**Background**
A company that sells survey data from lunar landing sites builds its own field equipment. Its landers stand still, so it needs a small four-wheeled rover that drives off and looks at the ground around them. Operators steer it from Earth by its pictures.

**Goals**
- Three rovers a year.
- Run 48 hours on one charge, at a mean draw of 3 W including heating, from a 21.6 V supply.
- Climb a 60 mm step, also in tests on Earth. Travel at 30 mm/s or more and turn on the spot.
- Show the ground ahead and behind, keep a radio link with the lander and measure the distance to it.
- Parts for one rover cost under US$20,000, with no tooling made for a single shape.

**Constraints**
- Mass: 2.3 kg at most.
- Envelope: 450 mm long, 330 mm wide and 240 mm high, without the cable to the lander.
- Launch: 20 g in any direction, and a first natural frequency of at least 100 Hz on the lander.
- Release: a free fall of 1 m in lunar gravity, onto soil or rock.
- Surroundings: vacuum, abrasive dust, and body temperatures from -40 to +80 °C. The ground is hot, so waste heat can only leave toward the sky.
- Lander clamp: it grips a round head 33 mm across, with six fore-and-aft grooves at 5 mm pitch, 0.8 mm deep. The head is centred 15 mm behind the body's front face and 16 mm high over its top face. Two rests bear 132 mm apart, 12 mm behind the head's centre and 12 mm above its top.
- Lander cable: ten contacts with 28 V at up to 1 A, and serial data. Charging and switching are done with the body closed.

The designer's answer:

## What the Moon and the test yard ask

I expect about 2.56 kg, over the target, and size everything for that. Each wheel then bears 2.56 × 9.81 / 4 = 6.3 N on Earth.

- **Launch:** 2.56 × 9.81 × 20 = 502 N. The clamp sits 110 mm ahead of the body's middle, so this also makes about 55 N m at the clamp.
- **Fall:** soil that gives 14 mm stops the rover at 1.62 / 0.014 = 116 m/s², or 12 g. That is 74 N per wheel. Rock is far harder.
- **Energy:** 48 h × 3 W = 144 Wh.

## Four rigid corners

| Choice | Taken | Alternative | Why it loses |
|---|---|---|---|
| Steering | Skidding | Steered wheels | Four more drives and joints to seal |
| Suspension | None | Rocker arms | Pivots in dust, and more mass |
| Motors | Inside the body | In the wheels | Motors and leads sit in dust and cold |
| Wheel diameter | 192 mm | 150 mm | At a 60 mm step the push needed is 4.9 times the wheel's load, against 2.5 |
| Body and wheels | Sintered nylon | Carbon laid on moulds | Lighter, but each shape needs a mould for three rovers a year |

The last row is decided by the cost aim, and it costs mass.

With axles 208 mm apart, the wheels clear each other by 16 mm. The body is 250 × 175 × 105 mm. Two drives lie end to end across it, with 3.2 mm between their rear screw heads; that sets the width. The battery fits between the front and rear pairs. The taped underside clears the ground by 74 mm, so a 60 mm stone passes under it.

## A wheel that bites and gives

Each wheel is a cup, open outward, with 18 folds that grow from nothing at the disc to about 10 mm at the open edge. They are the grousers, and they stiffen a wall about 1.4 mm thick between them. Twelve low spokes and an inner hoop carry load from rim to hub. I estimate that the flared rim springs in fully at 47 N, before it yields; then the disc's edge takes the load.

## Torque at the step

A rigid rover can stand on a diagonal, so one wheel may lift half the weight. Its axle is 89 mm behind the step's edge: 12.6 N × 0.089 m = 1.12 N m. Turning on the spot in soil, again on a diagonal and with a friction of 1.0, needs 12.6 × 104 / 122 × 0.096 = 1.03 N m.

I buy a 12 V brushless gearmotor with a 231:1 planetary gearbox, rated at 1.2 N m and limited by current to 1.5 N m. At rated torque it turns at 165°/s, or 2.88 rad/s × 96 mm = 276 mm/s. The speed target therefore leaves room for this much reduction.

## Keeping the landing out of the gearbox

Two 12 × 21 × 5 mm ball bearings, 20 mm apart, carry a hollow hub. The gearbox drives it through a 7 mm hexagon with 0.15 mm play, so it bears torque only. On rock, an assumed landing load of 600 N at the disc's edge, 14.2 mm outboard of the outer bearing, loads that bearing with 600 × 34.2 / 20 = 1,026 N.

A wave washer preloads the pair with 40 N. A felt ring behind a 0.3 mm gap keeps dust out. The housing bolts through the 2.5 mm nylon wall into an aluminium plate, so no thread is cut in nylon.

## One lid for heat, electronics and lander

Side walls see hot ground, so the lid is the radiator. Polished, with an emissivity near 0.05, its 0.042 m² sheds only about 1 W to a dark sky at 30 °C, before sunlight. It must get white radiator paint: at an emissivity near 0.9 it then sheds about 18 W. Painted all over, it would still lose about 6 W at -40 °C, twice the mean draw, so a heat balance for sun and shade must set the painted area. The main board hangs under it, with soft pads between the metal and the board's back, behind the motor drivers.

The lander's clamp also pulls on this lid. Bent over its whole width by 55 N m, a plain 2 mm plate would see 55,000 / (170 × 2² / 6) = 485 MPa, against a yield of 276. So ribs 15 mm deep, skin included, run from under the clamp to beside the rim. A milled bracket on top carries the grooved head and the two posts.

Nylon grows more than aluminium, by roughly 80 millionths per kelvin. Over 60 K and 141 mm from the middle to a corner screw, that is 0.68 mm. Eight pegs therefore stand in slots that point at the middle and allow 0.8 mm each way. The pegs stop on floating nut plates and set the squeeze of the felt gasket.

## Battery, eyes and leads

Twelve 18650 cells, six in series and two in parallel, give 12 × 3.6 V × 3.5 Ah = 151 Wh at 21.6 V. A film heater lies on them; it gives 5 W on the lander's 28 V, but 5 × (21.6 / 28)² = 3 W on the pack. One board camera looks out of each end, 150 mm above the ground. An antenna stands on the lid, and a ranging radio hangs under it.

The lander's cable enters a ten-way block on the lid. Its 28 V charges the pack at 0.2 A, which takes 7 Ah / 0.2 A = 35 h, and its start and stop lines work a latching switch on the main board.

Drive leads climb through clips on the left wall; battery leads and camera ribbons hang in loops. The lid can thus lie on its back beside the left rim with everything plugged in. Connectors for different duties have different pitches, so a plug can't enter the wrong kind of socket.

## What the main pieces are made of

At three a year, nearly every process works from a file and stock. Drilling jigs, soft jaws and a broach for the couplings' flatted bore would each fit a single shape. So that bore is wire-cut, and the metal is drilled by program in standard vices and chucks.

| Pieces | Material | Process | What it asks of the shape |
|---|---|---|---|
| Chassis, wheels, cradle, encoder caps, umbilical block | PA12 | Laser sintering | No supports; clips, slots and ribs are built in |
| Lid, camera brackets | Aluminium 6061-T6 | Milling | Rounded inner corners, two set-ups |
| Hold-down bracket | Aluminium 7075-T6 | Milling | Truss windows that go right through |
| Hub shafts, release boss | Aluminium 7075-T6 | Turning, then milling; hubs also broached | Bearing fits cut in one chucking |
| Bearing housings, bezels | Aluminium 6061-T6 | Turning, then milling | Round main form |
| Couplings | Stainless steel 303 | Turned hexagon bar, bore wire-cut | Through bore |
| Backing plates, wheel clamps | Aluminium 6061-T6 | Laser cutting | Flat |
| Bus plates | Nickel silver | Laser cutting | Flat strip |
| Posts | Phenolic laminate | Turning | Round |
| Blanket; spacer nets | Aluminised PET; polyester mesh | Cut flat | Simple folds |
| Seals, gasket | Felt | Laser cutting | Flat |

Gearmotors, bearings, cells, cameras, radios, connectors and screws are bought, again for the cost aim.

## Closing it up, and opening it again

1. Inserts, vent, nut plates and backing plates go into the chassis.
2. Each drive is built on the bench, pushed in from outside and held by four screws.
3. Cameras and battery follow.
4. The complete lid is plugged in on its back, turned over and closed with eight screws.
5. Nets, blanket and bezels go on, then the wheels, with three screws each.

For service, a wheel comes off first; the four housing screws are then reachable past the hub. The drive's leads are unplugged with the lid open.

## Check against the brief

| Target | Verdict |
|---|---|
| 3 a year, no shape-bound tooling | Met but for one open point: no moulds, dies, drilling jigs or soft jaws, and no broach for the couplings' flatted bore. If no catalogue broach cuts the hubs' 7.15 mm hexagon, its play must change |
| 48 h at 3 W, 21.6 V | To be tested: 151 / 3 = 50 h by nameplate, with little left for cold cells |
| 60 mm step | To be tested: neither torque nor grip is shown. An estimated 1.12 of 1.2 N m leaves 0.08 N m for the seal's drag, which must be measured. If it takes more, or the new cells bring the rover over 2.56 × 1.2 / 1.12 = 2.74 kg even without drag, the motors must be chosen anew |
| 30 mm/s | Met: 276 mm/s at rated torque |
| Turn on the spot | To be tested: 1.03 against 1.2 N m, with friction assumed and drag left out |
| Pictures both ways | Not shown: one camera at each end looks out level, and how near it sees the ground past its bezel must be worked out from the lens's field |
| Radio link and distance | To be tested |
| US$20,000 | Not costed, so the parts must be priced before release; it decided nylon over carbon, and bought drives and cells |
| 2.3 kg | Missed: about 2.56 kg estimated. Can the lander carry 0.26 kg more, plus what the changes here add? |
| 450 × 330 × 240 mm | Met: 400 × 292 × 211 mm |
| 20 g | To be tested: 170 to 195 MPa estimated in the lid, against a yield of 276 |
| 100 Hz | Missed: about 46 Hz estimated, because the clamp holds the front edge. Can the lander hold the rear edge too? If not, the mounting must become at least (100 / 46)² = 4.7 times as stiff, and more with added mass; either way, 100 Hz is then to be tested |
| 1 m fall | Soil to be tested; missed on rock, where the outer bearing reaches its static rating of about 1 kN and the nylon beside the drives yields. A larger bearing and a broader backing plate must be sized from a measured drop on rock, one wheel first, and then survive it; on Earth, 1.62 / 9.81 = 0.17 m is high enough |
| Dust, vacuum, -40 to +80 °C | Missed at the hot end, as such lithium-ion cells are usually rated to 60 °C. Not shown at the cold end, as their rating usually stops at -20 °C: the heating they need there, within the mean draw, must be worked out. The rest is to be tested. Cells rated for 80 °C must replace them; they hold less, so their number, room and mass must be worked out anew, for 144 Wh even when cold |
| Heat toward the sky | Missed with the polished lid: 1 W against a mean of 3 W; after its change, to be tested in sunlight and in shade |
| Clamp and rests | Met: 33 mm head, 16 mm high, 15 mm behind the front face, with six fore-and-aft grooves at 5 mm pitch, 0.8 mm deep; rests 132 mm apart, 12 mm behind its centre and 12 mm above it |
| Lander cable, charging and switching closed | To be tested |

Two more points stay open. With real tolerances the bearing preload may fall to about 27 N, barely above the 26 N with which a wheel pulls at 20 g; a stronger washer or a shim behind it must raise that. The PET blanket is cheap and sold aluminised, but its life in raw sunlight is unproven; if it fails under an ultraviolet lamp, polyimide film must replace it.

## Hot cells, a shiny lid and a soft mounting

The model that follows has none of these changes yet. Release waits for the cells, which can burn when overheated, the lid's paint, the landing parts, the bearing preload, the answers on mass and frequency, and the sums, prices and tests named above.

design.py (build123d, millimetres) builds the pieces and their assembly, and ends with product, the parts list, where each made piece names the folder of its shop programs. Its other words: bodies: what moves as one, the first standing still; joins: how the copies of a body hold; joints: a tree, each at 0 in the pose drawn; couples: gears, screws, belts and cables; rolls: how it runs on the floor; cables: drawn only; order: each copy with the way it comes from, and how far; show: about six seconds of the product at work; along: threaded on before the wire is fixed; yearly: how many are made in a year; spec: the ratings, loads, sizes and flows of such a product; drives: what moves each axis. Part 1 of 2:

FILE: design.py
"""X runs along the axles (+x is its left side), the front wall faces -y."""
import functools
import math

from build123d import *


# Layout
BODY_W, BODY_L, BODY_H = 175, 250, 105
AXLE_Y, AXLE_Z = 104, 96
AXLE_UP = 21  # axles over the underside
FLOOR_Z = AXLE_Z - AXLE_UP
CAMERA_UP = 75
CORNERS = {"front left": (1, -1), "rear left": (1, 1), "front right": (-1, -1), "rear right": (-1, 1)}
WHEEL_TURN = 4  # from a grouser straight down

# Screws: pitch, tap drill, clearance hole, countersink, head diameters
PITCH = {2: 0.4, 2.5: 0.45, 3: 0.5, 4: 0.7}
TAP_DRILL = {2: 1.6, 2.5: 2.05, 3: 2.5, 4: 3.3}
CLEAR = {2: 2.4, 2.5: 2.9, 3: 3.4, 4: 4.5}
SINK = {2: 4.5}
CAP_HEAD = {2: 3.8, 2.5: 4.5, 3: 5.5, 4: 7}
BUTTON_HEAD = {2.5: (4.7, 1.4), 3: (5.7, 1.65)}
LOCK_NUT = {2.5: (5, 2, 2.75), 3: (5.5, 2.4, 4)}  # across flats, hexagon, height
PANEL_NUT = (6, 10, 3)
INSERT_L = 4
POINT = 0.3  # a drill's point, in diameters
EDGE_BREAK = 0.3  # chamfer on the lid's rim and the release boss, which a hand meets

WALL, BODY_R, KEEL_R = 1.2, 7, 5
RIM_W, RIM_T = 11, 2  # flange under the lid
NUT_W, NUT_T, NUT_SINK, NUT_FLOAT, NUT_LIP, NUT_BLOCK = 9, 3, 2.8, 0.8, 0.6, (16, 15, 9.5)  # the lid's nut plates float, as the box grows more with heat than the lid
SLOT_PLAY, SLOT_WALL, SLOT_LIP = 0.25, 1.5, 2  # slots for the drives' backing plates
DRIVE_WALL, DRIVE_PAD = 2.5, 38  # thickness and height of the doublers at the axles
FRAME_Y, FRAME_T, FRAME_H, GUSSET_W = 79.5, 2.5, 18, 22  # cross frames that take the battery's and the wheels' landing loads
WALL_RIB_T, WALL_RIB_H, SIDE_RIBS, END_RIBS = 2, 7, (-32, 0, 32), (-22, 22)
CAMERA_WALL, CAMERA_PAD = 2, 38
FLOOR_BOSS_R, FLOOR_BOSS_H, RIB_T = 4.5, 6.5, 2
CLIP_Y, CLIP_UP, CLIP_OUT, CLIP_EYE, CLIP_MOUTH, CLIP_PITCH = {1: 72, -1: 60}, (42, 62), 5.5, 2.8, 0.7, 4.4  # harness clips on the left wall
VENT_AT, VENT_D, VENT_T = (45, -25), 12, 1  # rear wall

FILM, NET, TAPE, COLLAR_D = 0.2, 0.3, 0.3, 48
FOIL = FILM + NET
FOIL_LAP, FOIL_SEAM, FOIL_TOP, FOIL_FOLD = 22, 7, 103, 18
FRONT_FOIL, REAR_FOIL = (178, 104), (182, 109)  # width, top edge over the underside
STRIP_W, STRIP_UP, STRIP_FOLD = 186, 15, 8

LID_W, LID_L, LID_T, LID_R = 170, 245, 2, 6
GASKET_T, GASKET_GAP, PEG_D, PEG_H = 1, 0.8, 5, 7  # the screws clamp the nut plates to pegs, which set the gasket's squeeze
LID_RIB_H, LID_RIB_T, LID_RIB_X, LID_RIB_END, STAY_T, STAY_END = 15, 2.5, 69.5, -24, 4, -62  # they carry 20 g at launch from the hold-down to the rim
HOLD_PAD, POST_BOSS_D, POST_TAP = (28, 15), 9, 10
LID_SKIN, SKIN_END, LAND_X, LAND_L, LID_CORNER = 1.2, 62, 29, 80, 3.5  # thinned between the ribs and the lands that carry the board
LID_UNDER = FLOOR_Z + BODY_H + GASKET_GAP
LID_TOP = LID_UNDER + LID_T
LID_SCREWS = [(sx * x, sy * y) for x, y in ((79, 116.5), (80, 32)) for sx in (1, -1) for sy in (1, -1)]
BOARD_SCREWS = [(sx * 56, sy * 32) for sx in (1, -1) for sy in (1, -1)] + [(-46, 0), (46, -8)]
EARTH_AT = (0, 110)
ANTENNA_AT, ANTENNA_D, ANTENNA_H, ANTENNA_STUD, ANTENNA_HOLE = (-42, 93), 15.5, 26.5, 9, 6.2
PATCH_AT, PATCH_W, PATCH_L, PATCH_T = (67, 95), 33, 24, 0.3
PANE_W, PANE_L, PANE_PLAY = 29, 20, 0.1  # the film antenna lies on a pane of laminate, with no metal under its trace
RADIO_AT, RADIO_W, RADIO_H, RADIO_HOLES, RADIO_TAP = (45, 72), 40, 24, 34, 4  # ranging module under the lid
GROMMET_AT, GROMMET_HOLE, GROMMET_D, GROMMET_BORE, GROMMET_FLANGE, GROMMET_SKIN = (42, 95), 8, 12, 5, 1.8, 0.8
GROMMET_PANEL, GROMMET_SEAT, COAX_D = 1.5, 14, 1.2
BLOCK_AT, BLOCK_W, BLOCK_L, BLOCK_H, BLOCK_SCREW_X = (0, 81), 46, 18, 10.5, 19
CONTACTS_W, CONTACTS_L, BLOCK_LEDGE, LEAD_SLOT = 29, 12, 2, (24, 7)
BLOCK_SEAT = 2.5  # under the screw heads

# Hold-down bracket, release boss and posts
BRACKET_Y, BRACKET_H, BRACKET_FLOOR = -110, 7, 3.5
RING_D, RING_BORE = 48, 43.2
ARM_L, ARM_ANGLE, ARM_W, RAIL, BRACE, BRACE_AT, BRACE_ANGLE, WINDOW_R = 67, 10, 22, 2.2, 1.6, 41, 27, 1.1
SOCKET_H, SOCKET_D, SOCKET_DEEP = 12, 16, 4
LOOP_W, LOOP_KNEE, LOOP_TIP, LOOP_BAR, LOOP_T, LOOP_HOLE, LOOP_TIP_HOLE = 28, 29, 53, 4, 3, 1.5, 6
BOSS_D, BOSS_TOP, BOSS_FLANGE, BOSS_SCREW_R = 33, 16, 2, 19
HOLD_X, HOLD_Y, BOSS_TAP = 7.5, 7, 7.7  # two screws tie the boss through the bracket to the lid's ribs
GROOVES, GROOVE_PITCH, GROOVE_R, GROOVE_DEEP = 6, 5, 3, 0.8
POST_D, POST_TOP, POST_BORE, POST_SEAT = 20, 28, 8, 16.5
POST_AT = [(s * ARM_L * math.cos(math.radians(ARM_ANGLE)), ARM_L * math.sin(math.radians(ARM_ANGLE))) for s in (1, -1)]

GROUSERS, WHEEL_W, DISC_R, TIP_R, CUP_CORNER = 18, 48, 84, 96, 3
FOLD_ROOT = (0, 0.6, 1.1, 1.8)  # degrees from a crest at the disc
FOLD_OUTER = ((0, TIP_R), (0.65, 95.2), (1.6, 90), (4, 87), (10, 86.2))  # degrees from a crest and radius, at the open edge
FOLD_INNER = ((0, 89.2), (0.4, 88.8), (1.3, 87.2), (3.8, 85.6), (10, 84.8))
NAVE_R, NAVE_T, WEB_R, WEB_T, DISC_T = 13, 4, 20, 3, 1.2  # the disc thins outward
BAND_R, BAND_W, BAND_STEP, COVE = 82, 11, 0.9, 6  # the hoop inside the corner
SPOKES, SPOKE_W, SPOKE_H = 12, 4, 1.5  # they run out into the cove, which carries them round into the hoop
WHEEL_PCD, PILOT_D, CLAMP_T = 18, 10, 2
SLEEVE_D, SLEEVE_BORE = 4.5, 2.7  # the screws clamp metal to metal through bonded sleeves

# Drive, measured outward from the side wall's outer face
HUB_FACE, HUB_D, HUB_T, HUB_BORE, HUB_HOLLOW, HOLLOW_END = 10.5, 24, 4, 4, 6, 5
BEARING_BORE, BEARING_D, BEARING_W, RACE_D, SHIELD_D, BEARING_GAP = 12, 21, 5, 14.9, 15.3, 15  # 6801
SHOULDER_D, SEAL_D, SEAL_T, LIP_GAP = 14, 17, 2, 0.3
FLANGE_W, FLANGE_T, FLANGE_R, FLANGE_HOLES, BARREL_D, BARREL_BORE = 27, 4, 3, 21, 24, 19
BEARING_CAP_T, SPIGOT_L, BULKHEAD, MOTOR_FACE = 2, 1, 2.5, -30.5
BACKING_W, BACKING_T, BACKING_BORE = 30, 4, 24.6
WAVE_D, WAVE_BORE, WAVE_T, WAVE_H, WAVE_FREE = 20.6, 17.6, 0.35, 1.2, 1.8  # it preloads both bearings with 40 N
CIRCLIP_T, CIRCLIP_GROOVE, GROOVE_W, GROOVE_EDGE = 1, 11.5, 1.1, 1  # DIN 471 for a shaft of 12
CIRCLIP_W, CIRCLIP_LUG, CIRCLIP_LUG_W, CIRCLIP_GAP, CIRCLIP_HOLE = 1.8, 3.3, 3.4, 3.3, 1.7
SEAT_END = FLANGE_T - SPIGOT_L - WAVE_H
INNER_BEARING = SEAT_END - 2 * BEARING_W - BEARING_GAP
SHAFT_END = INNER_BEARING - GROOVE_W - GROOVE_EDGE
HEX, HEX_PLAY, HEX_L, HEX_DEEP, HEX_MOUTH = 7, 0.15, 9, 10, 8.4  # the hub floats on the coupling's hexagon, so the gearbox bears torque only
PLAY, LEAD_IN = 0.04, 0.3
SEAL_BORE = SHOULDER_D - 1

GEARHEAD_D, GEARHEAD_L, MOTOR_D, MOTOR_L, RATIO = 22, 32, 20, 46, 231
MOTOR_PILOT, MOTOR_PILOT_L, MOTOR_PCD, MOTOR_TAP = 10, 1.5, 14.5, 4.5
OUTPUT_D, OUTPUT_L, FLAT_L, FLAT_AT, ROTOR_D, MAGNET_D, MAGNET_L, MAGNET_OUT = 4, 14, 10, 1.5, 2, 5, 3, 4
MOTOR_TAIL = MOTOR_FACE - MOTOR_L
COUPLING_AT = MOTOR_FACE + OUTPUT_L - FLAT_L
CAP_D, CAP_BORE, CAP_GRIP, CAP_REACH, CAP_OPEN = 22.4, 11, 5, 6.2, 4.5
ENCODER_HOLES, ENCODER_T, ENCODER_FLAT, ENCODER_PADS = 16.8, 1.2, 7.5, 5.6  # all leads lie over the flat as the drive goes through the wall

# Cameras, measured outward from the end wall's outer face
BEZEL_D, BEZEL_T, BEZEL_EDGE, EYE_W, EYE_H, BEZEL_SCREW, BEZEL_RECESS = 28, 3.5, 3, 18, 10, 10, 0.8
LENS_D, LENS_NOSE, CAMERA_W, CAMERA_HOLES, HOLDER_H = 14, 1.6, 25, 21, 9
PLATE_W, PLATE_T, PLATE_HOLES, LEG_D, LEG_H, LEG_TAP = 34, 4, 28, 5, 12, 5
CORD, GLAND_D, GLAND_W = 1, 15.6, 1.3  # an O-ring seals the lens and holds its focus
CAMERA_FACE = -CAMERA_WALL - PLATE_T - LEG_H

# Battery: 18650 cells, 6 in series and 2 in parallel
CELL_D, CELL_L, CELL_PITCH, COLUMNS, ROW_UP = 18.4, 65, 19.6, 6, (12.5, 32.1)
CRADLE_L, CRADLE_H, CHEEK_T, PILLAR_W, BASE_T = 134, 44.5, 9, 7.5, 2
COVER_HOLES, COVER_T = (126.5, 28), 1
FOOT_HOLES, FOOT_T = (40, 145), 3
BUS_T, BUS_W, TAB_W, TAB_UP = 0.3, 13, 5, 50
GUARD_W, GUARD_L, GUARD_HOLES, GUARD_UP = 60, 46, (53, 39.2), 48.5
HEATER_W, HEATER_T = 40, 0.3
CRADLE_Z = FLOOR_Z + FLOOR_BOSS_H
PACK_MID = sum(ROW_UP) / 2
COLUMN_Y = [(k - (COLUMNS - 1) / 2) * CELL_PITCH for k in range(COLUMNS)]

# Main board, parts downward; places are the rover's x and y
BOARD_W, BOARD_L, BOARD_T, STANDOFF_H = 132, 116, 1.6, 5
BOARD_FACE = LID_UNDER - STANDOFF_H - BOARD_T
DRIVE_SOCKETS = {name: (sx * 50, sy * 52) for name, (sx, sy) in CORNERS.items()}
UMBILICAL_SOCKET, RADIO_SOCKET, BATTERY_SOCKET = (-22, 52), (22, 52), (-24, -52)
RIBBON_Y, COAX_AT = 52, (-58, 21)
DRIVER_X, DRIVER_Y = 36, 34
PAD_W, PAD_L, PAD_T, PAD_AT = 10, 2 * DRIVER_Y + 8, 6, ((DRIVER_X, 0), (-DRIVER_X, 0))
PH_SOCKET, XH_SOCKET = (21.9, 4.5, 6), (17.4, 5.8, 7)  # JST PH 10 way for the drives, XH 6 way for the battery
ZH_SOCKET, PICO_SOCKET = (16.5, 3.5, 4.5), (11.8, 3.2, 4.2)  # JST ZH 10 way for the umbilical, Molex PicoBlade 8 way for the radio
PH_PITCH, XH_PITCH, ZH_PITCH, PICO_PITCH = 2, 2.5, 1.5, 1.25  # each pin-out has a pitch of its own, so no plug seats in a wrong socket
SOCKET_WALL, SOCKET_FLOOR, PLUG_OUT, PLUG_GRIP = 0.5, 1.2, 2.5, 0.04
SPLICE_AT, SPLICE_WAY, SPLICE_D, SPLICE_L = (9, 152, 196), (0.42, 0.9, -0.08), 35, 40
TIE_R, TIE_AT = 4, -SPLICE_L / 2 - 1.5

UP = (Align.CENTER, Align.CENTER, Align.MIN)
DOWN = (Align.CENTER, Align.CENTER, Align.MAX)
FLIP = Rot(0, 180, 0)


def polar(radius, angle, z=0):
    return Vector(radius * math.cos(math.radians(angle)), radius * math.sin(math.radians(angle)), z)


def ring_of(diameter, count, start=0):
    return [tuple(polar(diameter / 2, start + 360 * k / count))[:2] for k in range(count)]


def grid_of(wide, long):
    return [(sx * wide / 2, sy * long / 2) for sx, sy in ((1, 1), (-1, 1), (-1, -1), (1, -1))]


WHEEL_HOLES = ring_of(WHEEL_PCD, 3, 90)
MOTOR_HOLES = ring_of(MOTOR_PCD, 4, 45)
DRIVE_HOLES = grid_of(FLANGE_HOLES, FLANGE_HOLES)
LOOP_HOLES = [(s * (LOOP_W - LOOP_BAR) / 2, 1 - LOOP_KNEE) for s in (1, -1)] + [(0, LOOP_TIP_HOLE - LOOP_TIP)]
BLOCK_SCREWS = [(BLOCK_AT[0] + s * BLOCK_SCREW_X, BLOCK_AT[1]) for s in (1, -1)]
POST_SCREWS = [(x, BRACKET_Y + y) for x, y in POST_AT]
HOLD_AT = [(s * HOLD_X, HOLD_Y) for s in (1, -1)]
HOLD_SCREWS = [(x, BRACKET_Y + y) for x, y in HOLD_AT]
RADIO_SCREWS = [(RADIO_AT[0] + s * RADIO_HOLES / 2, RADIO_AT[1]) for s in (1, -1)]
NUT_SEAT = BODY_H + GASKET_GAP + LID_T - PEG_H


def side_wall(side, end):
    """A drive's seat on the chassis: z outward along the axle, y up."""
    return Plane((side * BODY_W / 2, end * AXLE_Y, AXLE_UP), x_dir=(0, side, 0), z_dir=(side, 0, 0))


def end_wall(end):
    """A camera's seat on the chassis: z outward along its view, y up."""
    return Plane((0, end * BODY_L / 2, CAMERA_UP), x_dir=(-end, 0, 0), z_dir=(0, end, 0))


def turned(outline):
    """A solid of revolution about z from (diameter, z) corners."""
    with BuildPart() as part:
        with BuildSketch(Plane.XZ):
            Polygon(*[(d / 2, z) for d, z in outline], align=None)
        revolve(axis=Axis.Z)
    return part.part


def blind_tap(size, depth):
    """A tapped blind hole from z = 0 downward, with the drilled hole and its point beyond."""
    drill, floor = TAP_DRILL[size], -depth - 3 * PITCH[size]
    return turned([(0, 0), (size, 0), (size, -depth), (drill, -depth), (drill, floor), (0, floor - POINT * drill)])


def eased(wire, radius):
    """The face inside a wire with its corners rounded: the outer ones, or with a negative radius the inner ones."""
    return Face(wire.offset_2d(-radius).offset_2d(radius))


def tube(outside, bore, length):
    return turned([(bore, 0), (outside, 0), (outside, length), (bore, length)])


# ---------------------------------------------------------------- chassis and blanket

def make_chassis():
    with BuildPart() as room:
        with BuildSketch(Plane.XY.offset(WALL)):
            RectangleRounded(BODY_W - 2 * WALL, BODY_L - 2 * WALL, BODY_R - WALL)
        extrude(amount=BODY_H - WALL - RIM_T)
        fillet(room.faces().sort_by(Axis.Z)[0].edges(), KEEL_R - WALL)
    with BuildPart() as envelope:
        with BuildSketch():
            RectangleRounded(BODY_W, BODY_L, BODY_R)
        extrude(amount=BODY_H)
        fillet(envelope.faces().sort_by(Axis.Z)[0].edges(), KEEL_R)
    top, rear = Plane.XY.offset(BODY_H), end_wall(1)
    drives, cameras = [side_wall(*c) for c in CORNERS.values()], [end_wall(-1), rear]
    nut_room, plate_room, under_plate = NUT_W + 2 * NUT_FLOAT, BACKING_W + 2 * SLOT_PLAY, -BACKING_W / 2 - SLOT_PLAY
    mouth, lower, slot_deep = nut_room / 2 + 1, (Align.CENTER, Align.MIN), BACKING_T + 2 * SLOT_PLAY
    with BuildPart() as chassis:
        add(envelope.part)
        add(room.part, mode=Mode.SUBTRACT)
        with BuildSketch(top):
            RectangleRounded(BODY_W - 2 * RIM_W, BODY_L - 2 * RIM_W, BODY_R)
        extrude(amount=-RIM_T, mode=Mode.SUBTRACT)
        with BuildSketch(top):  # blocks for the lid's nut plates, run out to the walls
            for x, y in LID_SCREWS:
                with Locations((x + math.copysign(NUT_BLOCK[0] / 2 - mouth, x), y)):
                    RectangleRounded(*NUT_BLOCK[:2], 1)
        extrude(amount=-NUT_BLOCK[2])
        with BuildSketch():  # each doubler spans from a cross frame to the end wall
            with Locations(grid_of(BODY_W - DRIVE_WALL, FRAME_Y + BODY_L / 2)):
                Rectangle(DRIVE_WALL, BODY_L / 2 - FRAME_Y)
        extrude(amount=DRIVE_PAD)
        with BuildSketch(Plane.XZ.offset(FRAME_Y), Plane.XZ.offset(-FRAME_Y)):
            half, knee = BODY_W / 2, BODY_W / 2 - GUSSET_W
            Polygon((-half, 0), (half, 0), (half, DRIVE_PAD), (half - DRIVE_WALL, DRIVE_PAD), (knee, FRAME_H), (-knee, FRAME_H),
                    (DRIVE_WALL - half, DRIVE_PAD), (-half, DRIVE_PAD), align=None)
        extrude(amount=FRAME_T / 2, both=True)
        with BuildSketch():  # upright ribs, from the floor to the rim
            reach = WALL + WALL_RIB_H
            with Locations([(s * (BODY_W - reach) / 2, y) for s in (1, -1) for y in SIDE_RIBS]):
                Rectangle(reach, WALL_RIB_T)
            with Locations([(x, s * (BODY_L - reach) / 2) for s in (1, -1) for x in END_RIBS]):
                Rectangle(WALL_RIB_T, reach)
        extrude(amount=BODY_H)
        with BuildSketch(*cameras):
            RectangleRounded(CAMERA_PAD, CAMERA_PAD, 3)
        extrude(amount=-CAMERA_WALL)
        with BuildSketch():  # the battery stands on four bosses, tied to the cross frames by ribs
            with Locations(grid_of(*FOOT_HOLES)):
                Circle(FLOOR_BOSS_R)
            with Locations(grid_of(FOOT_HOLES[0], FOOT_HOLES[1] / 2 + FRAME_Y)):
                Rectangle(2 * FLOOR_BOSS_R, FRAME_Y - FOOT_HOLES[1] / 2)
            with GridLocations(FOOT_HOLES[0], 0, 2, 1):
                Rectangle(RIB_T, FOOT_HOLES[1])
        extrude(amount=FLOOR_BOSS_H)
        with BuildSketch(*[wall.offset(-DRIVE_WALL) for wall in drives]):  # each backing plate drops into a slot
            with Locations((0, -AXLE_UP)):
                Rectangle(plate_room + 2 * SLOT_WALL, AXLE_UP + BACKING_W / 2, align=lower)
            with Locations((0, under_plate)):
                Rectangle(plate_room - 2 * SLOT_LIP, 2 * BACKING_W, align=lower, mode=Mode.SUBTRACT)
        extrude(amount=-slot_deep - SLOT_WALL)
        with BuildSketch(*[wall.offset(-DRIVE_WALL) for wall in drives]):
            with Locations((0, under_plate)):
                Rectangle(plate_room, plate_room, align=lower)
        extrude(amount=-slot_deep, mode=Mode.SUBTRACT)
        with BuildSketch(rear):
            with Locations(VENT_AT):
                Circle(VENT_D / 2 + 1.5)
        extrude(amount=-WALL - VENT_T)
        add(envelope.part, mode=Mode.INTERSECT)
        with BuildSketch(*cameras):  # a land that carries the blanket round each bezel
            RectangleRounded(CAMERA_PAD, CAMERA_PAD, 3)
        extrude(amount=FOIL)
        with BuildSketch() as clip:  # two snap eyes side by side, open toward the middle
            RectangleRounded(CLIP_OUT, 2 * CLIP_PITCH + 2, 0.5, align=(Align.MAX, Align.CENTER))
            with Locations([(1.8 - CLIP_OUT, s * CLIP_PITCH / 2) for s in (1, -1)]):
                Circle(CLIP_EYE / 2, mode=Mode.SUBTRACT)
                Rectangle(CLIP_OUT, CLIP_MOUTH, align=(Align.MAX, Align.CENTER), mode=Mode.SUBTRACT)
        for side, end in CORNERS.values():
            for up in CLIP_UP:
                extrude(Pos((BODY_W - WALL) / 2, end * CLIP_Y[side], up) * clip.sketch_local, amount=2, both=True)
        with Locations(*drives):
            CounterSinkHole(BARREL_D / 2 + 0.15, BARREL_D / 2 + 0.15 + LEAD_IN, DRIVE_WALL, 90)
            with Locations(DRIVE_HOLES):
                Hole(CLEAR[2.5] / 2, DRIVE_WALL)
        for wall in cameras:
            with Locations(wall.offset(FOIL)):
                Hole(LENS_D / 2 + 0.5, FOIL + CAMERA_WALL)
                with Locations((0, -BEZEL_SCREW)):
                    Hole(CLEAR[2] / 2, FOIL + CAMERA_WALL)
                with Locations(grid_of(PLATE_HOLES, PLATE_HOLES)):
                    CounterSinkHole(CLEAR[2] / 2, SINK[2] / 2, FOIL + CAMERA_WALL, 90)
        with BuildSketch(top) as ways:  # slots that point at the middle place the lid's pegs, and let the box grow
            for x, y in LID_SCREWS:
                with Locations((x, y)):
                    SlotCenterToCenter(2 * NUT_FLOAT, PEG_D + 0.3, rotation=math.degrees(math.atan2(y, x)))
        extrude(amount=NUT_SEAT - BODY_H, mode=Mode.SUBTRACT)
        for way in ways.sketch.faces():
            extrude(Face(way.outer_wire().offset_2d(0.5)), amount=0.5, dir=(0, 0, -1), taper=45, mode=Mode.SUBTRACT)
        for x, y in LID_SCREWS:  # each nut plate slides in over a lip
            with Locations((x, y, NUT_SEAT)):
                Box(nut_room, nut_room, NUT_T + 0.2 + NUT_LIP, align=DOWN, mode=Mode.SUBTRACT)
                with Locations((-math.copysign(mouth, x), 0)):
                    Box(nut_room, nut_room, NUT_T + 0.2, align=DOWN, mode=Mode.SUBTRACT)
        with Locations(Plane.XY.offset(FLOOR_BOSS_H)):
            with Locations(grid_of(*FOOT_HOLES)):
                Hole(2, FLOOR_BOSS_H - WALL)
        with BuildSketch(rear.offset(-WALL)):
            with Locations(VENT_AT):
                Circle(VENT_D / 2 + 0.15)
        extrude(amount=-VENT_T, mode=Mode.SUBTRACT)
        with Locations(rear):
            with Locations(VENT_AT):
                Hole(VENT_D / 2 - 2.5, WALL)
    return chassis.part


def make_nut_plate():
    with BuildPart() as plate:
        with BuildSketch():
            RectangleRounded(NUT_W, NUT_W, 1)
        extrude(amount=-NUT_T)
        CounterSinkHole(1, NUT_SINK / 2, NUT_T, 90)  # the screw's tip draws it into line
    return plate.part


def side_layer(out, thick):
    """A sheet that lies over a side wall and laps round both corners."""
    with BuildPart() as sheet:
        with BuildSketch(Plane.XY.offset(FOIL_SEAM)):
            RectangleRounded(BODY_W + 2 * (out + thick), BODY_L + 2 * (out + thick), BODY_R + out + thick)
            RectangleRounded(BODY_W + 2 * out, BODY_L + 2 * out, BODY_R + out, mode=Mode.SUBTRACT)
            with Locations((-FOIL_LAP, 0)):
                Rectangle(BODY_W, 2 * BODY_L, mode=Mode.SUBTRACT)
            Rectangle(BODY_W, 2 * BODY_L, align=(Align.MAX, Align.CENTER), mode=Mode.SUBTRACT)
        extrude(amount=FOIL_TOP - FOIL_SEAM)
        with BuildSketch(side_wall(1, 1), side_wall(1, -1)):  # notches round the bearing housings
            with Locations((0, FLANGE_W / 2 + 0.3)):
                RectangleRounded(FLANGE_W + 0.6, 2 * FLANGE_W, FLANGE_R, align=(Align.CENTER, Align.MAX))
        extrude(amount=FOIL, mode=Mode.SUBTRACT)
    return sheet.part


def belly_layer(out, thick):
    """A sheet that lies under the floor and turns up both lower edges."""
    with BuildPart() as sheet:
        with BuildSketch(Plane.XZ):
            with Locations((0, BODY_H / 2)):
                RectangleRounded(BODY_W + 2 * (out + thick), BODY_H + 2 * (out + thick), KEEL_R + out + thick)
                RectangleRounded(BODY_W + 2 * out, BODY_H + 2 * out, KEEL_R + out, mode=Mode.SUBTRACT)
            with Locations((0, FOIL_SEAM - 0.2)):
                Rectangle(2 * BODY_W, BODY_H, align=(Align.CENTER, Align.MIN), mode=Mode.SUBTRACT)
        extrude(amount=BODY_L / 2 - BODY_R, both=True)
    return sheet.part


def make_side_net():
    return side_layer(0, NET)


def make_side_blanket():
    return side_layer(NET, FILM)


def make_belly_net():
    return belly_layer(0, NET)


def make_belly_blanket():
    return belly_layer(NET, FILM)


def folded_under(width, top, fold, out, thick):
    """A sheet that stands off an end wall and turns under the floor."""
    under = -CAMERA_UP - out
    with BuildPart() as sheet:
        with BuildSketch(Plane.YZ) as section:
            with Locations((under - thick, out + thick)):
                Rectangle(top + out + thick, fold + out + thick, align=(Align.MIN, Align.MAX))
            fillet(section.vertices().group_by(Axis.X)[0].sort_by(Axis.Y)[-1], out + thick)
            with Locations((under, out)):
                RectangleRounded(2 * BODY_H, 2 * BODY_H, out, align=(Align.MIN, Align.MAX), mode=Mode.SUBTRACT)
        extrude(amount=width / 2, both=True)
    return sheet.part


def bezel_holes():
    with BuildSketch() as holes:
        Circle(LENS_D / 2 + 0.5)
        with Locations((0, -BEZEL_SCREW)):
            Circle(CLEAR[2] / 2)
    return holes.sketch


def make_end_blanket(width, top):
    with BuildPart() as blanket:
        add(folded_under(width, top, FOIL_FOLD, FOIL, FILM))
        extrude(bezel_holes(), amount=2 * FOIL, mode=Mode.SUBTRACT)
    return blanket.part


def make_camera_collar():
    with BuildPart() as collar:
        Cylinder(COLLAR_D / 2, TAPE, align=UP)
        extrude(bezel_holes(), amount=TAPE, mode=Mode.SUBTRACT)
    return collar.part


def make_edge_strip():
    return folded_under(STRIP_W, STRIP_UP, STRIP_FOLD, FOIL + FILM, TAPE)


# ---------------------------------------------------------------- lid and what stands on it

def make_lid_gasket():
    """Felt as cut; squeezed by a fifth, it keeps the dust out and lets the rim slide."""
    with BuildSketch() as opening:
        RectangleRounded(BODY_W - 2 * RIM_W, BODY_L - 2 * RIM_W, BODY_R)
        with Locations(LID_SCREWS):
            Circle(PEG_D, mode=Mode.SUBTRACT)
    with BuildPart() as gasket:
        with BuildSketch():
            RectangleRounded(LID_W, LID_L, LID_R)
            add(opening.sketch, mode=Mode.SUBTRACT)
            with Locations(LID_SCREWS):
                Circle(PEG_D / 2 + 0.1, mode=Mode.SUBTRACT)
        extrude(amount=-GASKET_T)
    return gasket.part


LID_HOLES = {CLEAR[2.5]: BLOCK_SCREWS, CLEAR[3]: [EARTH_AT], CLEAR[4]: HOLD_SCREWS, ANTENNA_HOLE: [ANTENNA_AT], GROMMET_HOLE: [GROMMET_AT]}


@functools.cache
def lid_plan():
    """The ribs under the lid: a cross rib, two side ribs and two stays from a pad under the boss; and the thinned fields between them."""
    front, inside = BRACKET_Y + HOLD_Y, LID_RIB_X - LID_RIB_T / 2
    with BuildSketch() as bars:
        with Locations((0, front)):
            Rectangle(2 * LID_RIB_X, LID_RIB_T)
        with Locations((0, front - 1)):
            RectangleRounded(*HOLD_PAD, LID_CORNER)
        with Locations(POST_SCREWS):
            Circle(POST_BOSS_D / 2)
        for s in (1, -1):
            root, foot = Vector(s * HOLD_X, front), Vector(s * (inside - STAY_T / 4), STAY_END)
            with Locations((s * LID_RIB_X, (front + LID_RIB_END) / 2)):
                SlotCenterToCenter(LID_RIB_END - front, LID_RIB_T, rotation=90)
            with Locations((root + foot) / 2):
                SlotCenterToCenter((foot - root).length, STAY_T, rotation=Vector(1, 0).get_signed_angle(foot - root, Vector(0, 0, 1)))
    whole = bars.face()
    outline = eased(whole.outer_wire(), -LID_CORNER)
    bays = [eased(wire, LID_CORNER) for wire in whole.inner_wires() if wire.length > 30]
    with BuildSketch() as ribs:
        add(outline)
        add(bays, mode=Mode.SUBTRACT)
    with BuildSketch() as field:
        with Locations((0, front)):
            Rectangle(2 * inside, SKIN_END - front, align=(Align.CENTER, Align.MIN))
        add(outline, mode=Mode.SUBTRACT)
        with GridLocations(LAND_X + inside + LID_CORNER, 0, 2, 1):
            RectangleRounded(inside + LID_CORNER - LAND_X, LAND_L, LID_CORNER, mode=Mode.SUBTRACT)
        fillet([v for v in field.vertices() if abs(abs(v.X) - inside) < 0.01 and v.Y > -LAND_L / 2 - 1], LID_CORNER)
    return ribs.face(), [*bays, field.face()]


def make_lid():
    ribs, fields = lid_plan()
    with BuildPart() as lid:
        with BuildSketch():
            RectangleRounded(LID_W, LID_L, LID_R)
            with Locations(BLOCK_AT):  # for the umbilical's leads
                SlotOverall(*LEAD_SLOT, mode=Mode.SUBTRACT)
            with Locations(PATCH_AT):
                RectangleRounded(PANE_W, PANE_L, LID_CORNER, mode=Mode.SUBTRACT)
        extrude(amount=-LID_T)
        chamfer([edge for face in lid.faces().filter_by(Plane.XY) for edge in face.outer_wire().edges()], EDGE_BREAK)
        with BuildSketch(Plane.XY.offset(-LID_SKIN)):
            add(fields)
        extrude(amount=-LID_T, mode=Mode.SUBTRACT)
        extrude(ribs, amount=LID_RIB_H, dir=(0, 0, -1))
        with Locations(LID_SCREWS + RADIO_SCREWS):
            Cylinder(PEG_D / 2, PEG_H, align=DOWN)
        for diameter, places in LID_HOLES.items():
            with Locations(places):
                Hole(diameter / 2, LID_RIB_H)
        with Locations(LID_SCREWS + BOARD_SCREWS):
            CounterSinkHole(CLEAR[2] / 2, SINK[2] / 2, PEG_H, 90)
        with Locations(POST_SCREWS):
            add(blind_tap(4, POST_TAP), mode=Mode.SUBTRACT)
        with Locations([(x, y, -PEG_H) for x, y in RADIO_SCREWS]):
            add(FLIP * blind_tap(2, RADIO_TAP), mode=Mode.SUBTRACT)
        with Locations(GROMMET_AT):  # thinned to the grommet's groove
            Hole(GROMMET_SEAT / 2, LID_T - GROMMET_PANEL)
    return lid.part


def make_antenna_pane():
    with BuildPart() as pane:
        with BuildSketch():
            RectangleRounded(PANE_W - 2 * PANE_PLAY, PANE_L - 2 * PANE_PLAY, LID_CORNER - PANE_PLAY)
        extrude(amount=-LID_T)
    return pane.part


@functools.cache
def truss_windows():
    """The openings of both arms between their rails and crossed braces."""
    with BuildSketch() as arm:
        Rectangle(ARM_L, ARM_W - 2 * RAIL, align=(Align.MIN, Align.CENTER))
        Circle(RING_D / 2, mode=Mode.SUBTRACT)
        with Locations((ARM_L, 0)):
            Circle(ARM_W / 2 + 0.5, mode=Mode.SUBTRACT)
        with Locations((BRACE_AT, 0)):
            for way in (1, -1):
                Rectangle(ARM_L, BRACE, rotation=way * BRACE_ANGLE, mode=Mode.SUBTRACT)
    with BuildSketch() as windows:
        for face in arm.faces().sort_by(SortBy.AREA)[-4:]:
            add(eased(face.outer_wire(), WINDOW_R).rotate(Axis.Z, ARM_ANGLE))
        mirror(about=Plane.YZ)
    return windows.sketch


@functools.cache
def bracket_plan():
    """Ring and arms, seen from above."""
    with BuildSketch() as plan:
        Circle(RING_D / 2)
        for (x, y), angle in zip(POST_AT, (ARM_ANGLE, -ARM_ANGLE)):
            with Locations((x / 2, y / 2)):
                SlotCenterToCenter(ARM_L, ARM_W, rotation=angle)
        fillet([v for v in plan.vertices() if abs(Vector(v).length - RING_D / 2) < 0.01 and abs(v.X) > 1], 4)
    return plan.sketch


@functools.cache
def loop_plan():
    """The pointed loop in front of the ring, and its eye."""
    half = LOOP_W / 2
    with BuildSketch() as loop:
        Polygon((-half, 0), (-half, -LOOP_KNEE), (0, -LOOP_TIP), (half, -LOOP_KNEE), (half, 0), align=None)
        fillet([v for v in loop.vertices() if v.Y < -1], 3)
    with BuildSketch() as eye:
        Polygon((-half, 0), (-half, -LOOP_KNEE), (0, -LOOP_TIP), (half, -LOOP_KNEE), (half, 0), align=None)
        offset(amount=-LOOP_BAR, kind=Kind.INTERSECTION)
        Circle(RING_D / 2, mode=Mode.SUBTRACT)
        fillet(eye.vertices(), WINDOW_R)
    with BuildSketch() as whole:
        add(bracket_plan())
        add(loop.sketch)
        fillet([v for v in whole.vertices() if abs(abs(v.X) - half) < 0.01 and abs(Vector(v).length - RING_D / 2) < 0.01], 3.5)
    return whole.sketch, eye.sketch


def make_hold_down_bracket():
    whole, eye = loop_plan()
    with BuildPart() as bracket:
        extrude(bracket_plan(), amount=BRACKET_H, dir=(0, 0, 1))
        extrude(Pos(0, 0, BRACKET_H) * (whole - eye), amount=LOOP_T, dir=(0, 0, -1))
        with Locations(POST_AT):
            Cylinder(ARM_W / 2, SOCKET_H, align=UP)
        extrude(truss_windows(), amount=BRACKET_H, dir=(0, 0, 1), mode=Mode.SUBTRACT)
        with Locations([(x, y, SOCKET_H) for x, y in POST_AT]):
            CounterBoreHole(CLEAR[4] / 2, SOCKET_D / 2, SOCKET_DEEP, SOCKET_H)
        with Locations((0, 0, BRACKET_FLOOR)):
            Cylinder(RING_BORE / 2, BRACKET_H, align=UP, mode=Mode.SUBTRACT)
        with Locations(ring_of(2 * BOSS_SCREW_R, 2)):
            Hole(2.5 / 2, BRACKET_H)
        with Locations(LOOP_HOLES):
            Hole(LOOP_HOLE / 2, BRACKET_H)
        with Locations(HOLD_AT):
            Hole(CLEAR[4] / 2, BRACKET_H)
    return bracket.part


def make_release_boss():
    height, flange = BOSS_TOP - BRACKET_FLOOR, RING_BORE - 0.2
    with BuildPart() as boss:
        add(turned([(0, 0), (flange, 0), (flange, BOSS_FLANGE), (BOSS_D, BOSS_FLANGE), (BOSS_D, height), (0, height)]))
        chamfer(boss.edges().sort_by(Axis.Z)[-1], EDGE_BREAK)
        with Locations((0, 0, height + GROOVE_R - GROOVE_DEEP)):
            with GridLocations(GROOVE_PITCH, 0, GROOVES, 1):
                Cylinder(GROOVE_R, 2 * BOSS_D, rotation=(90, 0, 0), mode=Mode.SUBTRACT)
        with Locations(ring_of(2 * BOSS_SCREW_R, 2)):
            Hole(CLEAR[2.5] / 2, BOSS_FLANGE)
        with Locations(HOLD_AT):
            add(FLIP * blind_tap(4, BOSS_TAP), mode=Mode.SUBTRACT)
    return boss.part


def make_post():
    """Bumper against the lander, with z = 0 on the socket's rim."""
    top, seat, spigot = POST_TOP - SOCKET_H, POST_SEAT - SOCKET_H, SOCKET_D - 0.1
    foot = 0.3 - SOCKET_DEEP
    return turned([(CLEAR[4], foot), (spigot - 1, foot), (spigot, foot + 0.5), (spigot, 0), (POST_D, 0), (POST_D, top - 0.8),
                   (POST_D - 1.6, top), (POST_BORE, top), (POST_BORE, seat), (CLEAR[4], seat)])


def make_umbilical_block():
    with BuildPart() as block:
        with BuildSketch():
            RectangleRounded(BLOCK_W, BLOCK_L, 3)
        extrude(amount=BLOCK_H)
        chamfer(block.faces().sort_by(Axis.Z)[-1].edges(), 0.5)
        with BuildSketch(Plane.XY.offset(1)):  # the seam over its sole
            RectangleRounded(BLOCK_W + 2, BLOCK_L + 2, 4)
            RectangleRounded(BLOCK_W - 0.8, BLOCK_L - 0.8, 2.6, mode=Mode.SUBTRACT)
        extrude(amount=0.6, mode=Mode.SUBTRACT)
        with BuildSketch(Plane.XY.offset(BLOCK_LEDGE)):
            RectangleRounded(CONTACTS_W + 0.3, CONTACTS_L + 0.3, 1)
        extrude(amount=BLOCK_H, mode=Mode.SUBTRACT)
        with BuildSketch():
            SlotOverall(*LEAD_SLOT)
        extrude(amount=BLOCK_LEDGE, mode=Mode.SUBTRACT)
        with Locations([(s * BLOCK_SCREW_X, 0, BLOCK_H) for s in (1, -1)]):
            CounterBoreHole(CLEAR[2.5] / 2, 2.6, BLOCK_H - BLOCK_SEAT, BLOCK_H)
        with Locations([(s * BLOCK_W / 2, 0, BLOCK_SEAT) for s in (1, -1)]):  # a window in each end
            Box(6, 4, 5.5, align=UP, mode=Mode.SUBTRACT)
    return block.part


def make_umbilical_contacts():
    with BuildPart() as insert:
        with BuildSketch():
            RectangleRounded(CONTACTS_W, CONTACTS_L, 1)
        extrude(amount=BLOCK_H - BLOCK_LEDGE - 1)
    return insert.part


def make_antenna():
    with BuildPart() as antenna:
        add(turned([(0, -ANTENNA_STUD), (6, -ANTENNA_STUD), (6, 0), (ANTENNA_D + 2, 0), (ANTENNA_D + 2, 2), (ANTENNA_D + 0.5, 3.5),
                    (ANTENNA_D, ANTENNA_H), (0, ANTENNA_H)]))
        fillet(antenna.edges().group_by(Axis.Z)[-1], ANTENNA_D / 2 - 0.5)
    return antenna.part


def make_ranging_antenna():
    with BuildPart() as patch:
        Box(PATCH_W, PATCH_L, PATCH_T, align=UP)
    return patch.part


def make_grommet():
    """Its skin is pierced for the lead, and grips it."""
    top, under, skin = GROMMET_FLANGE, -GROMMET_PANEL - GROMMET_FLANGE, GROMMET_FLANGE - GROMMET_SKIN
    with BuildPart() as grommet:
        add(turned([(COAX_D, top), (GROMMET_D, top), (GROMMET_D, 0), (GROMMET_HOLE, 0), (GROMMET_HOLE, -GROMMET_PANEL), (GROMMET_D, -GROMMET_PANEL),
                    (GROMMET_D, under), (GROMMET_BORE, under), (GROMMET_BORE, skin), (COAX_D, skin)]))
        fillet([e for e in grommet.edges().filter_by(GeomType.CIRCLE) if e.radius > GROMMET_D / 2 - 0.1], 0.4 * GROMMET_FLANGE)
    return grommet.part


def make_tether_splice():
    """The taped lump where the umbilical's wires join the tether."""
    half = SPLICE_L / 2
    with BuildPart() as splice:
        add(turned([(8, -half), (16, -half), (SPLICE_D, -2), (SPLICE_D, 2), (13, half), (8, half)]))
        fillet([e for e in splice.edges().filter_by(GeomType.CIRCLE) if e.radius > SPLICE_D / 2 - 1], 4)
    return splice.part


# ---------------------------------------------------------------- wheel

def rim_section(fold, z):
    """The rim's outline: round each crest one arc, a hollow flank on either side, and a nearly flat land to the next."""
    tip, crest, flank, foot, land = fold
    mirrored = lambda p: (-p[0], p[1])
    arcs = ((mirrored(foot), mirrored(flank), mirrored(crest)), (mirrored(crest), tip, crest), (crest, flank, foot),
            (foot, land, (360 / GROUSERS - foot[0], foot[1])))
    return Wire([Edge.make_three_point_arc(*(polar(r, 90 + 360 * k / GROUSERS + a, z) for a, r in arc)) for k in range(GROUSERS) for arc in arcs])


def folds(fold, radius, start, beyond=0):
    """Folds that grow out of a circle toward the open edge, and run on beyond it."""
    root = [(a, radius) for a in (*FOLD_ROOT, 180 / GROUSERS)]
    more = beyond / (WHEEL_W - start)
    edge = [(a + (a - a0) * more, r + (r - r0) * more) for (a, r), (a0, r0) in zip(fold, root)]
    return Solid.make_loft([rim_section(root, start), rim_section(edge, WHEEL_W + beyond)], ruled=True)


def make_wheel_cup():
    """A bottle cap. Its rim springs in by its whole flare under 47 N, still elastic, and then the disc's edge takes the rest of a landing."""
    with BuildPart() as spoke:
        with BuildSketch(Plane.XZ):
            Polygon((NAVE_R, 1), (BAND_R, 1), (BAND_R, DISC_T + SPOKE_H), (NAVE_R, NAVE_T), align=None)
        extrude(amount=SPOKE_W / 2, both=True)
    with BuildPart() as cup:
        Cylinder(DISC_R, CUP_CORNER, align=UP)
        fillet(cup.edges().sort_by(Axis.Z)[0], CUP_CORNER - 0.1)
        add(folds(FOLD_OUTER, DISC_R, CUP_CORNER))
        add(folds(FOLD_INNER, BAND_R + BAND_STEP, BAND_W, beyond=1), mode=Mode.SUBTRACT)
        with BuildSketch(Plane.XZ) as room:
            Polygon((0, NAVE_T), (NAVE_R, NAVE_T), (WEB_R, WEB_T), (BAND_R, DISC_T), (BAND_R, BAND_W), (0, BAND_W), align=None)
            fillet(room.vertices().sort_by(Axis.Y)[0], COVE)
        revolve(axis=Axis.Z, mode=Mode.SUBTRACT)
        with PolarLocations(0, SPOKES):
            add(spoke.part)
        Hole(PILOT_D / 2 + 0.15, NAVE_T)
        with Locations(WHEEL_HOLES):
            Hole(SLEEVE_D / 2 + 0.1, NAVE_T)
    return cup.part


def make_wheel_clamp():
    with BuildPart() as clamp:
        Cylinder(HUB_D / 2, CLAMP_T, align=UP)
        Hole(PILOT_D / 2 + 0.1, CLAMP_T)
        with Locations(WHEEL_HOLES):
            Hole(CLEAR[2.5] / 2, CLAMP_T)
    return clamp.part


# ---------------------------------------------------------------- drive

PILOT_END = HUB_FACE + NAVE_T + CLAMP_T + 1

def make_hub_shaft():
    c, under, hollow, groove = LEAD_IN, HUB_FACE - HUB_T, PILOT_END - HUB_HOLLOW, INNER_BEARING - GROOVE_W
    with BuildPart() as hub:
        add(turned([(0, HOLLOW_END + POINT * HEX), (HEX, HOLLOW_END), (HEX, SHAFT_END + (HEX_MOUTH - HEX) / 2), (HEX_MOUTH, SHAFT_END),
                    (BEARING_BORE - 2 * c, SHAFT_END), (BEARING_BORE, SHAFT_END + c), (BEARING_BORE, groove), (CIRCLIP_GROOVE, groove),
                    (CIRCLIP_GROOVE, INNER_BEARING), (BEARING_BORE, INNER_BEARING), (BEARING_BORE, SEAT_END),  # 12 k5
                    (SHOULDER_D - 2 * c, SEAT_END), (SHOULDER_D, SEAT_END + c), (SHOULDER_D, under), (HUB_D - 2 * c, under), (HUB_D, under + c), (HUB_D, HUB_FACE),
                    (PILOT_D, HUB_FACE), (PILOT_D, PILOT_END - c), (PILOT_D - 2 * c, PILOT_END), (HUB_BORE, PILOT_END), (HUB_BORE, hollow), (0, hollow - POINT * HUB_BORE)]))
        with BuildSketch(Plane.XY.offset(SHAFT_END)):
            RegularPolygon((HEX + HEX_PLAY) / 2, 6, major_radius=False)
        extrude(amount=HEX_DEEP, mode=Mode.SUBTRACT)
        with Locations([(x, y, HUB_FACE) for x, y in WHEEL_HOLES]):
            Hole(2.5 / 2, HUB_T)
    return hub.part


def flatted(diameter, flat):
    """The section of a shaft with a flat."""
    with BuildSketch() as section:
        Circle(diameter / 2)
        with Locations((0, flat)):
            Rectangle(diameter, diameter, align=(Align.CENTER, Align.MIN), mode=Mode.SUBTRACT)
    return section.sketch


def make_coupling():
    """Hexagon bar, bonded on the gearbox's shaft; the flat in its bore carries the torque."""
    corners, nose = 2 * HEX, HEX - 2 * LEAD_IN
    with BuildPart() as coupling:
        with BuildSketch():
            RegularPolygon(HEX / 2, 6, major_radius=False)
            add(flatted(OUTPUT_D, FLAT_AT), mode=Mode.SUBTRACT)
        extrude(amount=HEX_L)
        add(turned([(0, 0), (corners, 0), (corners, HEX_L - (corners - nose) / 2), (nose, HEX_L), (0, HEX_L)]), mode=Mode.INTERSECT)
    return coupling.part


def flange_plan(width):
    with BuildSketch() as plan:
        RectangleRounded(width, width, FLANGE_R)
    return plan.sketch


def make_bearing_housing():
    """Both bearing seats, 21 H7, and the gearbox's pilot, 10 H7, are bored in one chucking."""
    c, floor = LEAD_IN, MOTOR_FACE + BULKHEAD
    with BuildPart() as housing:
        extrude(flange_plan(FLANGE_W), amount=FLANGE_T)
        add(turned([(0, MOTOR_FACE), (BARREL_D - 4 * c, MOTOR_FACE), (BARREL_D, MOTOR_FACE + 2 * c), (BARREL_D, 0), (0, 0)]))
        add(turned([(0, FLANGE_T), (BEARING_D + 4 * c, FLANGE_T), (BEARING_D, FLANGE_T - 2 * c), (BEARING_D, INNER_BEARING), (BARREL_BORE, INNER_BEARING), (BARREL_BORE, floor),
                    (MOTOR_PILOT, floor), (MOTOR_PILOT, MOTOR_FACE + c), (MOTOR_PILOT + 2 * c, MOTOR_FACE), (0, MOTOR_FACE)]), mode=Mode.SUBTRACT)
        with Locations(DRIVE_HOLES):
            Hole(CLEAR[2.5] / 2, FLANGE_T)
        with Locations([(x, y, floor) for x, y in MOTOR_HOLES]):
            Cylinder(1.1, BULKHEAD, align=DOWN, mode=Mode.SUBTRACT)
    return housing.part


def make_bearing_cap():
    """Sits on the housing's flange, z = 0; its spigot presses the wave washer and holds the felt."""
    with BuildPart() as cap:
        extrude(flange_plan(FLANGE_W), amount=BEARING_CAP_T)
        Cylinder((BEARING_D - PLAY) / 2, SPIGOT_L, align=DOWN)
        with Locations(Pos(0, 0, -SPIGOT_L) * FLIP):
            CounterBoreHole(SHOULDER_D / 2 + LIP_GAP, SEAL_D / 2, SEAL_T, SPIGOT_L + BEARING_CAP_T)
        with Locations(DRIVE_HOLES):
            Hole(CLEAR[2.5] / 2, BEARING_CAP_T)
    return cap.part


def make_backing_plate():
    with BuildPart() as plate:
        extrude(flange_plan(BACKING_W), amount=-BACKING_T)
        Hole(BACKING_BORE / 2, BACKING_T)
        with Locations(DRIVE_HOLES):
            Hole(2.5 / 2, BACKING_T)
    return plate.part


INNER_SPACER = SHOULDER_D, BEARING_BORE + 0.1


def make_inner_spacer():
    return tube(*INNER_SPACER, BEARING_GAP)


def make_dust_seal():
    """A felt ring as cut; it is squeezed by a quarter between its seat and the hub's shoulder."""
    return tube(SEAL_D, SEAL_BORE, SEAL_T)


def make_gearmotor_case():
    pilot, rotor, output = MOTOR_PILOT - PLAY / 2, ROTOR_D + 0.06, OUTPUT_D + 0.06
    with BuildPart() as case:
        add(turned([(output, MOTOR_PILOT_L), (pilot, MOTOR_PILOT_L), (pilot, 0), (GEARHEAD_D, 0), (GEARHEAD_D, -GEARHEAD_L), (MOTOR_D, -GEARHEAD_L),
                    (MOTOR_D, -MOTOR_L), (rotor, -MOTOR_L), (rotor, -GEARHEAD_L), (output, -GEARHEAD_L)]))
        with Locations(MOTOR_HOLES):
            Cylinder(1, MOTOR_TAP, align=DOWN, mode=Mode.SUBTRACT)
    return case.part


def make_gearmotor_output():
    shaft = OUTPUT_D - PLAY / 2
    with BuildPart() as output:
        add(turned([(0, 0.2 - GEARHEAD_L), (shaft, 0.2 - GEARHEAD_L), (shaft, OUTPUT_L - FLAT_L), (0, OUTPUT_L - FLAT_L)]))
        extrude(flatted(shaft, FLAT_AT - PLAY / 4), amount=OUTPUT_L)
    return output.part


def make_gearmotor_rotor():
    tail = -MOTOR_L - MAGNET_OUT
    return turned([(0, -GEARHEAD_L), (ROTOR_D, -GEARHEAD_L), (ROTOR_D, tail + MAGNET_L), (MAGNET_D, tail + MAGNET_L), (MAGNET_D, tail), (0, tail)])


def make_encoder_cap():
    """Sits on the motor's tail, z = 0, and holds the angle chip 1 mm behind the magnet; it is open on top for the leads."""
    bore = MOTOR_D + 0.2
    with BuildPart() as cap:
        add(turned([(bore + 2 * LEAD_IN, CAP_GRIP), (CAP_D, CAP_GRIP), (CAP_D, -CAP_REACH), (CAP_BORE, -CAP_REACH), (CAP_BORE, 0), (bore, 0), (bore, CAP_GRIP - LEAD_IN)]))
        split(bisect_by=Plane.XZ.offset(-CAP_OPEN))
        with Locations([(x, y, -CAP_REACH) for x, y in ring_of(ENCODER_HOLES, 2)]):
            Hole(1.5, INSERT_L + 1)
    return cap.part


def make_encoder_board():
    with BuildPart() as board:
        extrude(flatted(CAP_D, ENCODER_FLAT), amount=ENCODER_T)
        with Locations(ring_of(ENCODER_HOLES, 2)):
            Hole(1.1, ENCODER_T)
    return board.part


def make_circlip():  # DIN 471
    inner, across = CIRCLIP_GROOVE / 2, (CIRCLIP_GAP + CIRCLIP_LUG_W) / 2
    with BuildPart() as clip:
        with BuildSketch():
            with Locations((0, 0.2 * CIRCLIP_W)):
                Circle(inner + 0.8 * CIRCLIP_W)
            with Locations([(s * across, -0.6 * inner) for s in (1, -1)]):
                Rectangle(CIRCLIP_LUG_W, inner + CIRCLIP_LUG, align=(Align.CENTER, Align.MAX))
            Circle(inner + CIRCLIP_LUG, mode=Mode.INTERSECT)
            Circle(inner, mode=Mode.SUBTRACT)
            Rectangle(CIRCLIP_GAP, 2 * BEARING_BORE, align=(Align.CENTER, Align.MAX), mode=Mode.SUBTRACT)
            with Locations([(s * across, -math.sqrt((inner + CIRCLIP_LUG - CIRCLIP_HOLE) ** 2 - across**2)) for s in (1, -1)]):
                Circle(CIRCLIP_HOLE / 2, mode=Mode.SUBTRACT)
        extrude(amount=CIRCLIP_T)
    return clip.part


def make_wave_washer():
    """Three waves, at the working height."""
    wave = (WAVE_H - WAVE_T) / 2
    edge = lambda diameter: Edge.make_spline([polar(diameter / 2, a, wave + wave * math.cos(math.radians(3 * a))) for a in range(0, 360, 10)], periodic=True)
    with BuildPart() as washer:
        extrude(Face.make_surface_from_curves(edge(WAVE_BORE), edge(WAVE_D)), amount=WAVE_T, dir=(0, 0, 1))
    return washer.part


# ---------------------------------------------------------------- cameras

def bezel_eye():
    """An oval of four arcs."""
    x, y, _ = polar(EYE_H / 3, 60) + (EYE_W / 2 - EYE_H / 3, 0)
    with BuildSketch() as eye:
        with BuildLine():
            ThreePointArc((x, y), (0, EYE_H / 2), (-x, y))
            ThreePointArc((-x, y), (-EYE_W / 2, 0), (-x, -y))
            ThreePointArc((-x, -y), (0, -EYE_H / 2), (x, -y))
            ThreePointArc((x, -y), (EYE_W / 2, 0), (x, y))
        make_face()
    return eye.sketch


def make_camera_bezel():
    with BuildPart() as bezel:
        Cylinder(BEZEL_D / 2, BEZEL_T, align=UP)
        fillet(bezel.edges().sort_by(Axis.Z)[-1], BEZEL_EDGE)
        extrude(bezel_eye(), amount=BEZEL_T, dir=(0, 0, 1), mode=Mode.SUBTRACT)
        Hole(LENS_D / 2 + 0.2, BEZEL_RECESS)  # centres on the lens
        with Locations((0, -BEZEL_SCREW, BEZEL_T)):
            CounterSinkHole(CLEAR[2] / 2, SINK[2] / 2, BEZEL_T, 90)
    return bezel.part


def make_camera_bracket():
    with BuildPart() as bracket:
        with BuildSketch():
            RectangleRounded(PLATE_W, PLATE_W, 3)
            Circle(LENS_D / 2 + 0.2, mode=Mode.SUBTRACT)
            with Locations(grid_of(PLATE_HOLES, PLATE_HOLES) + [(0, -BEZEL_SCREW)]):
                Circle(1, mode=Mode.SUBTRACT)
        extrude(amount=-PLATE_T)
        Hole(GLAND_D / 2, GLAND_W)
        with Locations([(x, y, -PLATE_T) for x, y in grid_of(CAMERA_HOLES, CAMERA_HOLES)]):
            Cylinder(LEG_D / 2, LEG_H, align=DOWN)
            add(Pos(0, 0, -LEG_H) * FLIP * blind_tap(2, LEG_TAP), mode=Mode.SUBTRACT)
    return bracket.part


def make_camera_module():
    with BuildPart() as camera:
        with BuildSketch():
            RectangleRounded(CAMERA_W, CAMERA_W, 2)
            with Locations(grid_of(CAMERA_HOLES, CAMERA_HOLES)):
                Circle(1.1, mode=Mode.SUBTRACT)
        extrude(amount=-BOARD_T)
        Box(14, 14, 3, align=UP)
        Cylinder(7, HOLDER_H, align=UP)
        with Locations((0, 0, 1)):  # M12 x 0.5 lens mount
            Cylinder(6, HOLDER_H, align=UP, mode=Mode.SUBTRACT)
        with Locations((0, 4, -BOARD_T)):  # ribbon socket
            Box(15, 5, 2, align=DOWN)
    return camera.part


def make_camera_lens():
    nose = LENS_NOSE - CAMERA_FACE
    return turned([(0, 4), (12, 4), (12, nose - 7), (LENS_D, nose - 7), (LENS_D, nose), (LENS_D - 4, nose), (LENS_D - 5, nose - 1), (4, nose - 0.4), (0, nose - 0.3)])


# ---------------------------------------------------------------- battery

CELL_PLACES = [(y, z) for y in COLUMN_Y for z in ROW_UP]
COVER_SCREWS = [(y, PACK_MID + z) for y, z in grid_of(*COVER_HOLES)]
CRADLE_W = CELL_L + 2 * BUS_T


def make_battery_cradle():
    with BuildPart() as cradle:
        Box(CELL_L, CRADLE_L, CRADLE_H, align=UP)
        with GridLocations(0, CRADLE_L - PILLAR_W, 1, 2):  # the covers sit on these, over the bus plates
            Box(CRADLE_W, PILLAR_W, CRADLE_H, align=UP)
        with Locations((0, 0, BASE_T)):
            Box(CELL_L - 2 * CHEEK_T, CRADLE_L - 2 * BASE_T, CRADLE_H, align=UP, mode=Mode.SUBTRACT)
        with BuildSketch():
            with GridLocations(FOOT_HOLES[0], 0, 2, 1):
                SlotCenterToCenter(FOOT_HOLES[1], 10, rotation=90)
            Rectangle(CELL_L, CRADLE_L, mode=Mode.SUBTRACT)
            with Locations(grid_of(*FOOT_HOLES)):
                Circle(CLEAR[3] / 2, mode=Mode.SUBTRACT)
        extrude(amount=FOOT_T)
        with Locations([(x, y, CRADLE_H) for x, y in grid_of(*GUARD_HOLES)]):
            Cylinder(3, GUARD_UP - CRADLE_H, align=UP)
        with Locations([(x, y, GUARD_UP) for x, y in grid_of(*GUARD_HOLES)]):
            Hole(1.5, INSERT_L + 1.5)
        with BuildSketch(Plane.YZ):
            with Locations(CELL_PLACES):
                Circle(CELL_D / 2 + 0.15)
        extrude(amount=CELL_L / 2, both=True, mode=Mode.SUBTRACT)
        with Locations(Plane.YZ.offset(CRADLE_W / 2), Plane.YZ.offset(-CRADLE_W / 2)):
            with Locations(COVER_SCREWS):
                Hole(1.5, INSERT_L + 2)
    return cradle.part


def make_cell():
    return turned([(0, 0), (CELL_D - 0.8, 0), (CELL_D, 0.5), (CELL_D, CELL_L - 1.7), (CELL_D - 0.8, CELL_L - 1.2), (6.6, CELL_L - 1.2), (6.6, CELL_L), (0, CELL_L)])


def make_bus_plate(columns):
    """It joins one or two columns of cells; its tab takes a sleeved lead to the protection board."""
    with BuildPart() as plate:
        with BuildSketch():
            RectangleRounded((columns - 1) * CELL_PITCH + BUS_W, CELL_PITCH + BUS_W, 3)
            Rectangle(TAB_W, TAB_UP - PACK_MID, align=(Align.CENTER, Align.MIN))
            with GridLocations(CELL_PITCH, CELL_PITCH, columns, 2):  # slits steer the welding current through the cell's cap
                SlotOverall(8, 1, rotation=90, mode=Mode.SUBTRACT)
            with Locations((0, TAB_UP - PACK_MID - 2.5)):
                Circle(0.8, mode=Mode.SUBTRACT)
        extrude(amount=BUS_T)
    return plate.part


def make_battery_cover():
    with BuildPart() as cover:
        with BuildSketch():
            RectangleRounded(CRADLE_L, CRADLE_H - 2, 2)
            with Locations(grid_of(*COVER_HOLES)):
                Circle(CLEAR[2] / 2, mode=Mode.SUBTRACT)
        extrude(amount=COVER_T)
    return cover.part
